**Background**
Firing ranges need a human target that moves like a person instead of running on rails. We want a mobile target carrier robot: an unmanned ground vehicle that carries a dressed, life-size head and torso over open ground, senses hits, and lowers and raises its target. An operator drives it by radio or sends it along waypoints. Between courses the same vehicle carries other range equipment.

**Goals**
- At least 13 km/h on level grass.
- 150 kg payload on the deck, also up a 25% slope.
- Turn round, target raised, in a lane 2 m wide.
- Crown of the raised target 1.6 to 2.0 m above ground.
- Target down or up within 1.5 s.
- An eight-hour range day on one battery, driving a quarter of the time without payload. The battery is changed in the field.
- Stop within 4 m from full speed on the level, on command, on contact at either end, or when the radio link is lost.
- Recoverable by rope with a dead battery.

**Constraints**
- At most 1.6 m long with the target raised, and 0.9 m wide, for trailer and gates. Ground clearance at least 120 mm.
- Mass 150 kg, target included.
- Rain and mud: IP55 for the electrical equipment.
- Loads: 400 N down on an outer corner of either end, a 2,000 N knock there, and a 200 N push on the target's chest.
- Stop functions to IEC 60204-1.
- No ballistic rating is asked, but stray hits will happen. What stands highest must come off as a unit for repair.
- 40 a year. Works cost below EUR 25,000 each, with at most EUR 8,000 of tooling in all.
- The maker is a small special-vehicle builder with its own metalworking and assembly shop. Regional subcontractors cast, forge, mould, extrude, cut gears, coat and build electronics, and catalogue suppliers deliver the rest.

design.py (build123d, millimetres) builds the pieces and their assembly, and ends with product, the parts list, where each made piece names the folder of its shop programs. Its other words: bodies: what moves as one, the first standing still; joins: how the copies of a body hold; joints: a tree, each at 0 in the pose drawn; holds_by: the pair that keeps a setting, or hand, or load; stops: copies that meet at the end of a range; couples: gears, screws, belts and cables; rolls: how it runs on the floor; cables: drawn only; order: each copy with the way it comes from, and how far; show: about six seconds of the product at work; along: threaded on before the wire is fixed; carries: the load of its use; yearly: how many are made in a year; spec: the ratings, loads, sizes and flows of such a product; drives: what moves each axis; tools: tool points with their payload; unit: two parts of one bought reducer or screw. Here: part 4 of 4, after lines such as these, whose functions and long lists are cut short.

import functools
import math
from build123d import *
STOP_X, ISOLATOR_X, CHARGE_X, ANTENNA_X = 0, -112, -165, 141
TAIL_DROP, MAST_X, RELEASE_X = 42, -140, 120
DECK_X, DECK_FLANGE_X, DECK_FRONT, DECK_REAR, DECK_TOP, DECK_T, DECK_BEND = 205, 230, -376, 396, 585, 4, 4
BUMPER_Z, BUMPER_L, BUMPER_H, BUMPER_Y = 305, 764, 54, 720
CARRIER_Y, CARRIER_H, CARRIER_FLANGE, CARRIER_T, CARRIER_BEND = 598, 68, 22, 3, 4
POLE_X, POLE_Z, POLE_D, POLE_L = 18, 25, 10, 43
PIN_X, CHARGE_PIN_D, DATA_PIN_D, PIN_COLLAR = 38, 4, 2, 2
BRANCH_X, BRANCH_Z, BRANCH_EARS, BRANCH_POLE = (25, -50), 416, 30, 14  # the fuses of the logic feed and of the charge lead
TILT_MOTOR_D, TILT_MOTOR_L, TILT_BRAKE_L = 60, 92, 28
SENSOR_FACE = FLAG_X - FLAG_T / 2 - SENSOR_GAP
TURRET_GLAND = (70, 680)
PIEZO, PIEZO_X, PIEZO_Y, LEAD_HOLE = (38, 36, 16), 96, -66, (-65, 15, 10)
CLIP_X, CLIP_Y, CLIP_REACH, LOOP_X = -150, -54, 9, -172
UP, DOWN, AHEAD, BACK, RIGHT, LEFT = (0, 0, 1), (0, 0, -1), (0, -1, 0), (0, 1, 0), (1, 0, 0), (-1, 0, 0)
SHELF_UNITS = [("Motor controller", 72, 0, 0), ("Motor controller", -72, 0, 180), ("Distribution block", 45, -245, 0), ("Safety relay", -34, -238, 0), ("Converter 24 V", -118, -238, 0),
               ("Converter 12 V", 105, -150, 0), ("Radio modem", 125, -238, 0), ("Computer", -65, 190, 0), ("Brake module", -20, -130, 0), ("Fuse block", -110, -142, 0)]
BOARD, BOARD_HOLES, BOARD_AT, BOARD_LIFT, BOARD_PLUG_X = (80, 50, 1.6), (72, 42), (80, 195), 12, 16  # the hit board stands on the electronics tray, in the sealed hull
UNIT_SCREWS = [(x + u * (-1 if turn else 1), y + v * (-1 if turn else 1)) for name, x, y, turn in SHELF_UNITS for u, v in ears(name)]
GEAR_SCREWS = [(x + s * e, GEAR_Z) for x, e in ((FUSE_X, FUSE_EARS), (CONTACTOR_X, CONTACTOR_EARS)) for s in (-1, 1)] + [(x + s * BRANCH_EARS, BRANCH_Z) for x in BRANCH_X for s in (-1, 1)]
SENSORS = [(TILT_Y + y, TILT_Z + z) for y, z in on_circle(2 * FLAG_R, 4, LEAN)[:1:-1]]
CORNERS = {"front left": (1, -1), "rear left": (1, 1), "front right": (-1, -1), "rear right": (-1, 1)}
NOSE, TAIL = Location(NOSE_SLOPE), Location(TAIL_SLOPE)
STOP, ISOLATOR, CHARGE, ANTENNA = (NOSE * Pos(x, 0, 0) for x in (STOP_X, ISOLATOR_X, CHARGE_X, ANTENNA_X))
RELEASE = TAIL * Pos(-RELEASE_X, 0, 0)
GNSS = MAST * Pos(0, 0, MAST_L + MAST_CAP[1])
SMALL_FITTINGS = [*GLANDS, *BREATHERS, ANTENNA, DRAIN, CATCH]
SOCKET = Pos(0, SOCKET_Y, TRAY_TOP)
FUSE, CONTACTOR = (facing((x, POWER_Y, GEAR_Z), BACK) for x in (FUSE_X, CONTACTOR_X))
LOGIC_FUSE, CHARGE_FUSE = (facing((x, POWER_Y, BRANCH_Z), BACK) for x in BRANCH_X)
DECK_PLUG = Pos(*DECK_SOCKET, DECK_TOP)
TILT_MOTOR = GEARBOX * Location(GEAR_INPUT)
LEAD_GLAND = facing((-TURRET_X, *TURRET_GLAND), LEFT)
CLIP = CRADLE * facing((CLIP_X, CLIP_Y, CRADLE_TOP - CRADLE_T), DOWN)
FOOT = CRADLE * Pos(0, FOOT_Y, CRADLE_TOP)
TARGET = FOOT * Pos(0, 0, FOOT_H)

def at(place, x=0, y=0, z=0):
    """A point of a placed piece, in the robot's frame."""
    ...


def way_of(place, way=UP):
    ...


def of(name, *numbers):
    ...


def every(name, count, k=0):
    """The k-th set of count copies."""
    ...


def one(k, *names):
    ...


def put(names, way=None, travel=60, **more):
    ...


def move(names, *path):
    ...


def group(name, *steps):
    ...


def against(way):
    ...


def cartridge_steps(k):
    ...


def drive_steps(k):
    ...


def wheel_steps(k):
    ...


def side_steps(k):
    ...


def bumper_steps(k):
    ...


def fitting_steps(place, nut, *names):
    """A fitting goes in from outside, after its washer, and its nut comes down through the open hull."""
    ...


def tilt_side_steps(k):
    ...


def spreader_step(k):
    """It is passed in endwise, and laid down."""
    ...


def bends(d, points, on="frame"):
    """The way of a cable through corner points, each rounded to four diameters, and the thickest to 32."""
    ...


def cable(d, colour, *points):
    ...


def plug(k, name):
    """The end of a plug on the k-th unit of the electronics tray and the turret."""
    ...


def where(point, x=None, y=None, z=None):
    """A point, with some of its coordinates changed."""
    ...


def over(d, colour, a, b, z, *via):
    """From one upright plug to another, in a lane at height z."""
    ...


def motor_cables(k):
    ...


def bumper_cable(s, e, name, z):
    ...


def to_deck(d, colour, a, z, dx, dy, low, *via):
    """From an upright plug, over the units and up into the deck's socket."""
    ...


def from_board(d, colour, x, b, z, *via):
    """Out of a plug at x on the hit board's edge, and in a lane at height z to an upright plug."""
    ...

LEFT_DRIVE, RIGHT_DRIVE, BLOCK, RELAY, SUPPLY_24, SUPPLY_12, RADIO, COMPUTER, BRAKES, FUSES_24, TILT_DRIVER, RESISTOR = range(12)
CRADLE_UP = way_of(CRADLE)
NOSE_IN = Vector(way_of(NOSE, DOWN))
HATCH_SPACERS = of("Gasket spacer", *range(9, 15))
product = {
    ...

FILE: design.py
    # Wheels: 3.2 N m x 24 x 0.9 at 32 A, and 130 at 60 A; 4000 rpm / 24 gives 15 km/h. On grass with 150 kg, a 30 % slope takes 67 N m a wheel and a turn on the spot 113; unladen, the turn takes 59.
    # The brakes hold 4 x 24 = 96 N m a wheel, and close only at rest. The controllers' ramps are 2.5 m/s2 in driving and 3.8 in a quick stop, each reached in 0.2 s.
    # On a slope the computer cuts the ramps by its inertial unit, so that ramp and downhill pull together stay within 3.8 m/s2, and keeps the speed downhill to what one diagonal pair of brakes ends in 1.4 s, which is 3 km/h on 25 %.
    # It allows only a crawl until the key on the radio transmitter is turned, and for 15 s after each reset. Unless the upper end switch reports the target up, it stops and blocks reverse travel and turns on the spot.
    # Tilt: 0.64 N m x 120 x 0.85, and 95 at the driver's 15 A. Lifting takes 36 N m, which leaves enough for 90 degrees in a second; the brake holds 120 N m, and slips under more
    "drives": [
        *[{"joint": f"{corner} wheel", "by": one(k, "Wheel motor", "Wheel rotor"), "rated": 69, "peak": 130, "speed": 1000, "brake": True} for k, corner in enumerate(CORNERS)],
        {"joint": "tilt", "by": ["Tilt motor-1", "Tilt rotor-1"], "rated": 65, "peak": 95, "speed": 150, "brake": True},
    ],
    "rolls": {"along": AHEAD, "wheels": [[f"{corner} wheel", f"Tyre-{k + 1}"] for k, corner in enumerate(CORNERS)]},
    "tools": [{"on": "Deck-1", "at": [0, 0, DECK_TOP], "payload_kg": 150}],
    "carries": [{"on": ["Deck-1"], "newtons": 1470}],
    # Rails
    #   48 V, 145 A at most, 200 A fuse, 25 mm2: battery, socket, fuse, isolator, contactor, distribution block. Each controller draws 65 A at most, through an 80 A fuse and 10 mm2;
    #     that covers two motors at rated power (64 A), and it leaves them their 60 A of peak torque up to 7 km/h.
    #   48 V logic, 13 A, 4 mm2: from the contactor's live stud through the 25 A fuse beside it, and the block's 15 A and 3 A ways, to both converters.
    #   Charging, 20 A, 2 x 2.5 mm2: charge socket, 25 A fuse, the battery socket's two charge contacts, the pack's charge port. Its diode keeps the charge socket's pins dead.
    #   24 V, 20 A, 2.5 mm2 to the fuse block: safety relay (6 A, 1 mm2), logic of both controllers and hit board (2 A and 0.5 mm2 each), and through the deck's socket the tilt driver (15 A, its limit too, 1.5 mm2).
    #   24 V behind the safety relay's instant contacts: quick-stop inputs of both controllers, and the tilt driver's torque-off input and brake supply.
    #   24 V behind its delayed contacts: contactor coil, brake module (0.8 A a brake) and torque-off inputs of both controllers. Each controller's yellow cable has four cores: quick stop, two for torque off, and return.
    #   12 V, 5 A: computer with the GNSS antenna, and radio modem.
    # Loads and inputs
    #   Each wheel motor and its encoder: one channel of that side's controller, by an orange and a green cable.
    #   Each wheel brake: brake module, by a grey cable. The left controller's hold output closes the brakes at rest; it can't open them without the relay.
    #     If the module's feed fails in motion, its buffer holds one diagonal pair open 1.5 s longer. The hold output closes that pair too, and a diode keeps the buffer from feeding the contactor's coil.
    #     To tow a dead robot, a 24 V battery is plugged into the release socket on the tail.
    #   Tilt motor with its brake and encoder, and both end switches: tilt driver. Its chopper switches the braking resistor in at 26 V, as the converter can't take back what the lowered target gives.
    #   Hit sensor: hit board, by a screened lead through the turret's plug. The board and the computer each pull their common 24 V wire low, to report a hit and to set the sensitivity.
    #   Stop button, both bumpers and the modem's stop contacts, which open on command and when the link is lost: safety relay, each by its own cable. The computer only reads the relay's status.
    #     A stop cuts the tilt's torque and brake supply at once, and the controllers brake the wheels to rest on their last quick-stop ramp (IEC 60204-1, stop category 1).
    #     After 1.5 s, whatever they have done, the relay drops the contactor, takes the torque off the wheel motors and cuts the supply of their brakes, so that the springs close them, one diagonal pair up to 1.5 s later if the robot still moves.
    #   CAN: computer to the right and the left controller, to the tilt driver, and by the battery socket's data contacts to the pack's protection board.
    # Only the battery, drive and logic feeds are single cores; each other cable holds its return too. The ties that clip the looms every 150 mm are left out
    "cables": [
        cable(10, "red", at(SOCKET, -POLE_X, -30, POLE_Z), at(FUSE, 31, 0, 36)),
        cable(10, "red", at(FUSE, -31, 0, 36), where(at(FUSE, -31), y=-335), at(ISOLATOR, -11, 0, -90), at(ISOLATOR, -11, 0, -51)),
        cable(10, "red", at(ISOLATOR, 11, 0, -51), at(ISOLATOR, 11, 0, -85), where(at(CONTACTOR, -13), y=-340), at(CONTACTOR, -13, 0, 66)),
        cable(10, "red", at(CONTACTOR, 13, 0, 66), where(at(CONTACTOR, 13), y=-322), where(plug(BLOCK, "plus"), y=-322), plug(BLOCK, "plus")),
        cable(10, "black", at(SOCKET, POLE_X, -30, POLE_Z), where(at(SOCKET, POLE_X, 0, POLE_Z), y=-322), where(plug(BLOCK, "minus"), y=-322), plug(BLOCK, "minus")),
        cable(5, "red", at(CONTACTOR, -4, -17, 66), where(at(CONTACTOR, -4, -17), y=-358), where(at(LOGIC_FUSE, -BRANCH_POLE), y=-358), at(LOGIC_FUSE, -BRANCH_POLE, 0, 30)),
        cable(5, "red", at(LOGIC_FUSE, BRANCH_POLE, 0, 30), where(at(LOGIC_FUSE, BRANCH_POLE), y=-385), where(plug(BLOCK, "logic"), y=-335), plug(BLOCK, "logic")),
        cable(4, "grey", at(CONTACTOR, 0, 17, 66), where(at(CONTACTOR, 0, 17), y=-305), where(at(CONTACTOR, 0, 17), x=0, y=-305), where(plug(RELAY, "coil"), y=-305), plug(RELAY, "coil")),
        cable(8, "black", at(CHARGE, z=-33), at(CHARGE, z=-70), (CHARGE_X, -365, BRANCH_Z), where(at(CHARGE_FUSE, -BRANCH_POLE), y=-365), at(CHARGE_FUSE, -BRANCH_POLE, 0, 30)),
        cable(8, "black", at(CHARGE_FUSE, BRANCH_POLE, 0, 30), where(at(CHARGE_FUSE, BRANCH_POLE), y=-395), where(at(SOCKET, -PIN_X, 0, POLE_Z), y=-335), at(SOCKET, -PIN_X, -30, POLE_Z)),
        cable(4, "violet", at(SOCKET, PIN_X, -30, POLE_Z), at(SOCKET, PIN_X, -60, POLE_Z), (149, -250, 400), (149, 125, 400), (149, 125, 481), where(plug(COMPUTER, "battery"), x=100), plug(COMPUTER, "battery")),
        cable(5, "yellow", at(STOP, z=-45), at(STOP, z=-62), where(plug(RELAY, "stop"), y=-310), plug(RELAY, "stop")),
        over(4, "yellow", plug(RADIO, "stop"), plug(RELAY, "radio"), 564),
        cable(5, "yellow", plug(RELAY, "brakes"), plug(BRAKES, "feed")),
        over(4, "yellow", plug(RELAY, "torque off r"), plug(RIGHT_DRIVE, "torque off"), 547, (-43, -216), (-60, -170), (-125, -20)),
        cable(4, "yellow", plug(RELAY, "torque off l"), where(plug(RELAY, "torque off l"), y=-175), (45, -175, 495), (45, -175, 531), (118, -90, 531), where(plug(LEFT_DRIVE, "torque off"), z=531), plug(LEFT_DRIVE, "torque off")),
        over(4, "grey", plug(LEFT_DRIVE, "hold"), plug(BRAKES, "hold"), 534, (0, -130)),
        cable(6, "black", at(RELEASE, z=-33), at(RELEASE, z=-48), (RELEASE_X, 350, 487), (30, 220, 527), (12, 130, 527), (9, -60, 527), where(plug(BRAKES, "release"), z=527), plug(BRAKES, "release")),
        cable(4, "black", at(ANTENNA, z=-21), at(ANTENNA, z=-60), where(plug(RADIO, "aerial"), y=-310), plug(RADIO, "aerial")),
        cable(4, "black", at(GNSS, z=-21), where(at(GNSS), z=491), where(at(GNSS), y=390, z=491), where(plug(COMPUTER, "gnss"), y=330), plug(COMPUTER, "gnss")),
        over(7, "red", plug(BLOCK, "plus r"), plug(LEFT_DRIVE, "plus"), 543),
        over(7, "black", plug(BLOCK, "minus r"), plug(LEFT_DRIVE, "minus"), 543),
        over(7, "red", plug(BLOCK, "plus l"), plug(RIGHT_DRIVE, "plus"), 543),
        over(7, "black", plug(BLOCK, "minus l"), plug(RIGHT_DRIVE, "minus"), 543),
        over(6, "red", plug(BLOCK, "out 24"), plug(SUPPLY_24, "in"), 540, (0, -290), (-70, -290)),
        over(4, "red", plug(BLOCK, "out 12"), plug(SUPPLY_12, "in"), 532, (92, -245)),
        over(7, "blue", plug(SUPPLY_24, "out"), plug(FUSES_24, "in"), 540),
        over(5, "blue", plug(FUSES_24, "relay"), plug(RELAY, "24 V"), 556),
        over(4, "blue", plug(FUSES_24, "logic r"), plug(RIGHT_DRIVE, "24 V"), 532),
        over(4, "blue", plug(FUSES_24, "logic l"), plug(LEFT_DRIVE, "24 V"), 560, (106, -60)),
        over(4, "blue", plug(SUPPLY_12, "out"), plug(COMPUTER, "12 V"), 554, (0, -40), (0, 60)),
        over(4, "blue", plug(SUPPLY_12, "radio"), plug(RADIO, "12 V"), 526),
        over(4, "grey", plug(RADIO, "data"), plug(COMPUTER, "radio"), 566, (125, 40)),
        over(4, "grey", plug(RELAY, "status"), plug(COMPUTER, "status"), 554, (-65, -40)),
        over(4, "violet", plug(COMPUTER, "can"), plug(RIGHT_DRIVE, "can a"), 538),
        over(4, "violet", plug(RIGHT_DRIVE, "can b"), plug(LEFT_DRIVE, "can a"), 572),
        to_deck(6, "blue", plug(FUSES_24, "turret"), 566, -5, -3, 510, (-92, 108), (0, 108)),
        to_deck(4, "yellow", plug(RELAY, "turret"), 577, 4, -4, 520, (18, -40), (18, 70), (74, 104)),
        cable(4, "violet", plug(COMPUTER, "turret"), (50, 190, 491), (50, 280, 491), (125, 280, 491), (125, 155, 491), where(at(DECK_PLUG, 2, 5), z=491), at(DECK_PLUG, 2, 5, -15)),  # a loop lets the deck lift
        from_board(3, "black", -BOARD_PLUG_X, at(DECK_PLUG, -4, 5, -15), 550, (140, 255), (140, 200), (66, 200)),  # screened, with a loop as well
        from_board(3, "grey", BOARD_PLUG_X - 2, plug(COMPUTER, "hit"), 537),
        from_board(4, "blue", BOARD_PLUG_X + 2, plug(FUSES_24, "hit board"), 535, (98, 110)),
        bumper_cable(1, -1, "front r", 552), bumper_cable(-1, -1, "front l", 552), bumper_cable(1, 1, "rear r", 536), bumper_cable(-1, 1, "rear l", 540),
        *[lead for k in range(4) for lead in motor_cables(k)],
        cable(8, "blue", at(DECK_PLUG, -4, 0, 53), at(DECK_PLUG, -4, 0, 88), (-10, 10, 673), (-94, -40, 609), plug(TILT_DRIVER, "in")),
        cable(6, "white", plug(TILT_DRIVER, "resistor"), where(plug(TILT_DRIVER, "resistor"), y=-248), where(plug(RESISTOR, "in"), y=-248), plug(RESISTOR, "in")),
        cable(8, "orange", at(TILT_MOTOR, 44, 0, 14 - TILT_MOTOR_L), at(TILT_MOTOR, 80, 0, 14 - TILT_MOTOR_L), (-5, -45, 660), where(plug(TILT_DRIVER, "motor"), y=-55), plug(TILT_DRIVER, "motor")),
        *[cable(4, "black", (SENSOR_FACE - 50, y, z), (x, y, z), (x, -70, 690), where(plug(TILT_DRIVER, name), y=-112), plug(TILT_DRIVER, name)) for (y, z), name, x in zip(SENSORS, ("up", "down"), (18, 36))],
        # The sensor's lead is held only by its clip and its gland. Between them 330 mm hang round the tilt axis, of which the lowered target takes 300; the points of that loop stand still here
        {"d": 3, "finish": "black rubber", "through":
            bends(3, [at(FOOT, PIEZO_X, PIEZO_Y + PIEZO[1] / 2, 8), at(FOOT, PIEZO_X, -20, 8), at(FOOT, 60, -20, 8), at(FOOT, *LEAD_HOLE[:2], 16), at(FOOT, *LEAD_HOLE[:2], -20),
                      at(CLIP, 25, 40, 2.5), at(CLIP, 25, -CLIP_REACH, 2.5), at(CLIP, LOOP_X - CLIP_X, -CLIP_REACH, 2.5), at(CLIP, LOOP_X - CLIP_X, 12, 8)], "target")
            + bends(3, [(LOOP_X, -66, 780), (LOOP_X, -66, 745), (LOOP_X, -42, 695), (LOOP_X, 0, 672), at(LEAD_GLAND, 0, 0, 38) + Vector(0, -25, 0), at(LEAD_GLAND, 0, 0, 38),
                        (-100, *TURRET_GLAND), at(DECK_PLUG, 5, 0, 115), at(DECK_PLUG, 5, 0, 53)])},
    ],
    "order": [
        put("Hull floor-1"), put(every("Bulkhead", 2), UP), put(every("Bulkhead nut", 4), DOWN), *side_steps(0), *side_steps(1),
        put("Bulkhead-3", AHEAD, 140), group("rear bulkhead", put("Bulkhead-4"), put(of("Bulkhead nut", 5, 6), DOWN)), put("@rear bulkhead", BACK, 140),
        group("nose", put("Hull nose-1"), put("Arm backing-1", BACK, 140), put("Vent baffle-1", BACK, 140)), put("@nose", AHEAD, 140),
        group("tail", put("Hull tail-1"), put(every("Hatch nut", 6), AHEAD, 140), put("Arm backing-2", AHEAD, 140), put("Antenna mast-1", UP), put("Mast cap-1", UP)), put("@tail", BACK, 140),
        move("Vent filter-1", (0, 30, 30), (0, 0, 70), (0, 100, 0), (0, 0, 220)),
        *bumper_steps(0), *bumper_steps(1),
        *fitting_steps(STOP, "Panel nut-1", "Panel washer-1", "Stop disc-1", "Stop button-1"), *fitting_steps(CHARGE, "Panel nut-2", "Panel washer-2", "Charge socket-1"),
        *fitting_steps(RELEASE, "Panel nut-5", "Panel washer-5", "Release socket-1"),
        group("isolator", put("Isolator-1"), put("Panel washer-3", way_of(NOSE), 70)), move("@isolator", NOSE_IN * 65, (0, 70, 0), (0, 0, 200)), put("Panel nut-3", way_of(NOSE), 70),
        *[step for k, names in enumerate([*every("Gland", 4), *every("Breather", 2), *one(0, "Radio antenna", "Drain"), one(0, "Catch housing", "Catch knob")])
          for step in fitting_steps(SMALL_FITTINGS[k], *one(k, "Gland nut", "Gland washer"), names)],
        put("Gland washer-10", UP), put("GNSS antenna-1", UP),
        group("power plate", put("Power plate-1"), put(every("Plate standoff", 4), BACK), put(["Fuse-1", "Contactor-1", *every("Branch fuse", 2)], BACK), put(every("Switchgear screw", len(GEAR_SCREWS)), BACK, 90)),
        move("@power plate", (0, 150, 0), (0, 0, 260)), put(every("Nose screw", 4), AHEAD),
        *[step for k in range(4) for step in cartridge_steps(k)], *[step for k in range(4) for step in drive_steps(k)],
        group("battery tray", put("Battery tray-1"), put(every("Battery guide", 2), UP), put(every("Guide screw", 6), UP),
              put(["Battery socket-1", *every("Socket contact", 2), *every("Charge contact", 2), *every("Data contact", 4)], UP), put(every("Socket screw", 2), UP, 80)),
        move("@battery tray", (0, 0, 40), (0, -100, 0), (0, 0, 220)), put(every("Tray bolt", 2), UP, 240), put(every("Pillar", 4), UP, 240), put(every("Rubber mount", 4), UP, 130),
        group("electronics", put("Electronics tray-1"), put(every("Board standoff", 4), DOWN), put(every("Motor controller", 2) + [f"{name}-1" for name, *_ in SHELF_UNITS[2:]], UP), put(every("Unit screw", len(UNIT_SCREWS)), UP, 80),
              put("Hit board-1", UP), put(every("Board screw", 4), UP)),
        put("@electronics", UP, 120), put(every("Tray screw", 4), UP, 120),
        # The base is tried out on its battery before the deck goes on
        group("hatch", put("Battery hatch-1"), put("Hatch gasket-1", AHEAD), put(HATCH_SPACERS, AHEAD)),
        group("drawer", put("Battery-1"), put("@hatch", BACK), put(every("Pack screw", 4), BACK), put("Handle-1", BACK), put(every("Handle screw", 2), BACK)),
        put("@drawer", BACK, 680), put(every("Hatch screw", 6), BACK, 80), *[move(name, (0, -110, 0), (0, 0, 200)) for name in one(0, "Catch cam", "Catch screw")],
        group("deck", put("Deck-1"), put("Deck end-1", AHEAD), put("Deck end-2", BACK), put(every("Deck nut", 6), DOWN), put("Panel washer-4", UP), put("Deck socket-1", UP), put("Panel nut-4", DOWN)),
        put("Deck gasket-1", UP, 200), put(every("Gasket spacer", 8), UP, 200), put("@deck", UP, 200), put(every("Deck bolt", 8), UP), put(every("Rail nut", 8), DOWN, 40), put("Turret plug-1", UP),
        group("tilt shaft", put("Tilt shaft-1"), put("Gear key-1", CRADLE_UP)),
        group("turret", put("Turret base-1"), put(every("Driver standoff", 4), DOWN), group("slope", put("Rear cowl-1"), put("Stop bar-2", AHEAD, 100)), put("@slope", UP),
              group("arch", put("Tilt housing-1"), put(["Sensor plate-1", "Stop bar-1"], DOWN, 240)), move("@arch", (0, -20, 0), (0, 0, 260)),
              move(every("Switch nut", 2), (-30, 0, 0), (0, -150, 0)), move(every("End switch", 2), (-30, 0, 0), (0, -150, 0)), move(every("Switch nut", 2, 1), (25, 0, 0), (0, -150, 0)),
              put("Lead gland-1", LEFT), move("Lead gland nut-1", (30, 0, 0), (0, -200, 0)), move(one(0, "Tilt gearbox", "Tilt output", "Tilt motor", "Tilt rotor", "Tilt brake"), (35, 0, 0), (0, 0, -10), (0, -480, 0)),
              put("@tilt shaft", RIGHT, 400), *tilt_side_steps(0), *tilt_side_steps(1),
              move("Flag-1", Vector(CRADLE_UP) * -60, (0, -200, 0)), move("Flag bolt-1", Vector(CRADLE_UP) * -70, (0, -200, 0)),
              move("Tilt driver-1", (0, 0, 8), (0, -80, 0), (0, 0, 60)), put("Braking resistor-1", UP), put(every("Driver screw", 4), UP),
              put("Cowl seal-1", UP), put("Drop pad-1", UP), put("Buffer-1", UP), put(every("Buffer screw", 2), UP)),
        put("@turret", UP, 120), put(every("Base screw", 6), UP, 260),
        group("cowl", put("Front cowl-1"), move(of("Cowl nut", 1, 2), (-20, 0, 0), (0, 60, 0)), move(of("Cowl nut", 3, 4), (20, 0, 0), (0, 60, 0))),
        move("@cowl", (0, -45, 0), (0, 0, 280)), put(of("Cowl screw", 1, 2), RIGHT, 90), put(of("Cowl screw", 3, 4), LEFT, 90),
        group("mannequin", put("Mannequin-1"), spreader_step(0), spreader_step(1), put(every("Rivet nut", 4), against(CRADLE_UP))),
        group("cradle", put("Cradle-1"), put("Grommet-1", CRADLE_UP), put("Hit sensor-1", CRADLE_UP), put("Sensor screw-1", against(CRADLE_UP), 140), put("Mannequin foot-1", CRADLE_UP),
              put("Lead clip-1", against(CRADLE_UP), 140), put("Clip screw-1", against(CRADLE_UP), 140), put(every("Foot sleeve", 4), CRADLE_UP), put("@mannequin", CRADLE_UP), put(every("Foot screw", 4), against(CRADLE_UP), 180)),
        put("@cradle", CRADLE_UP, 160), put(every("Cheek screw", 4), RIGHT), put(every("Cheek screw", 4, 1), LEFT), put(every("Clamp screw", 2), CRADLE_UP, 90),
        put("Jacket-1", in_place="opened"), put("Helmet-1", CRADLE_UP, 200), put("Chin strap-1", in_place="tied"),
        *[step for k in range(4) for step in wheel_steps(k)],
    ],
    "show": [{"move": {"roll": 900}, "seconds": 1.8}, {"move": {"tilt": 90}, "seconds": 1}, {"move": {"roll": 0}, "seconds": 1.8}, {"move": {"tilt": 0}, "seconds": 1}],
    # 200 W is the mean over a day's shooting. IP55 is the hull's; the turret only sheds rain, so all that it holds is sealed
    "spec": {"grams": 150000, "size": [None, 2 * BUMPER_Y, None], "volts": 48, "ip": 55, "run_hours": 8, "watts": 200,
             # A hand on a bumper's end, a knock on a bumper's end, and a push on the target's chest
             "loads": [{"on": "Bumper carrier-1", "newtons": 400, "way": DOWN, "at": [BUMPER_L / 2 - 20, -CARRIER_Y - 10, BUMPER_Z + CARRIER_H / 2]},
                       {"on": "Bumper carrier-2", "newtons": 2000, "way": AHEAD, "at": [BUMPER_L / 2 - 20, CARRIER_Y + CARRIER_T, BUMPER_Z]},
                       {"on": "Mannequin-1", "newtons": 200, "way": BACK, "at": list(at(TARGET, 0, -130, 450))}]},
}
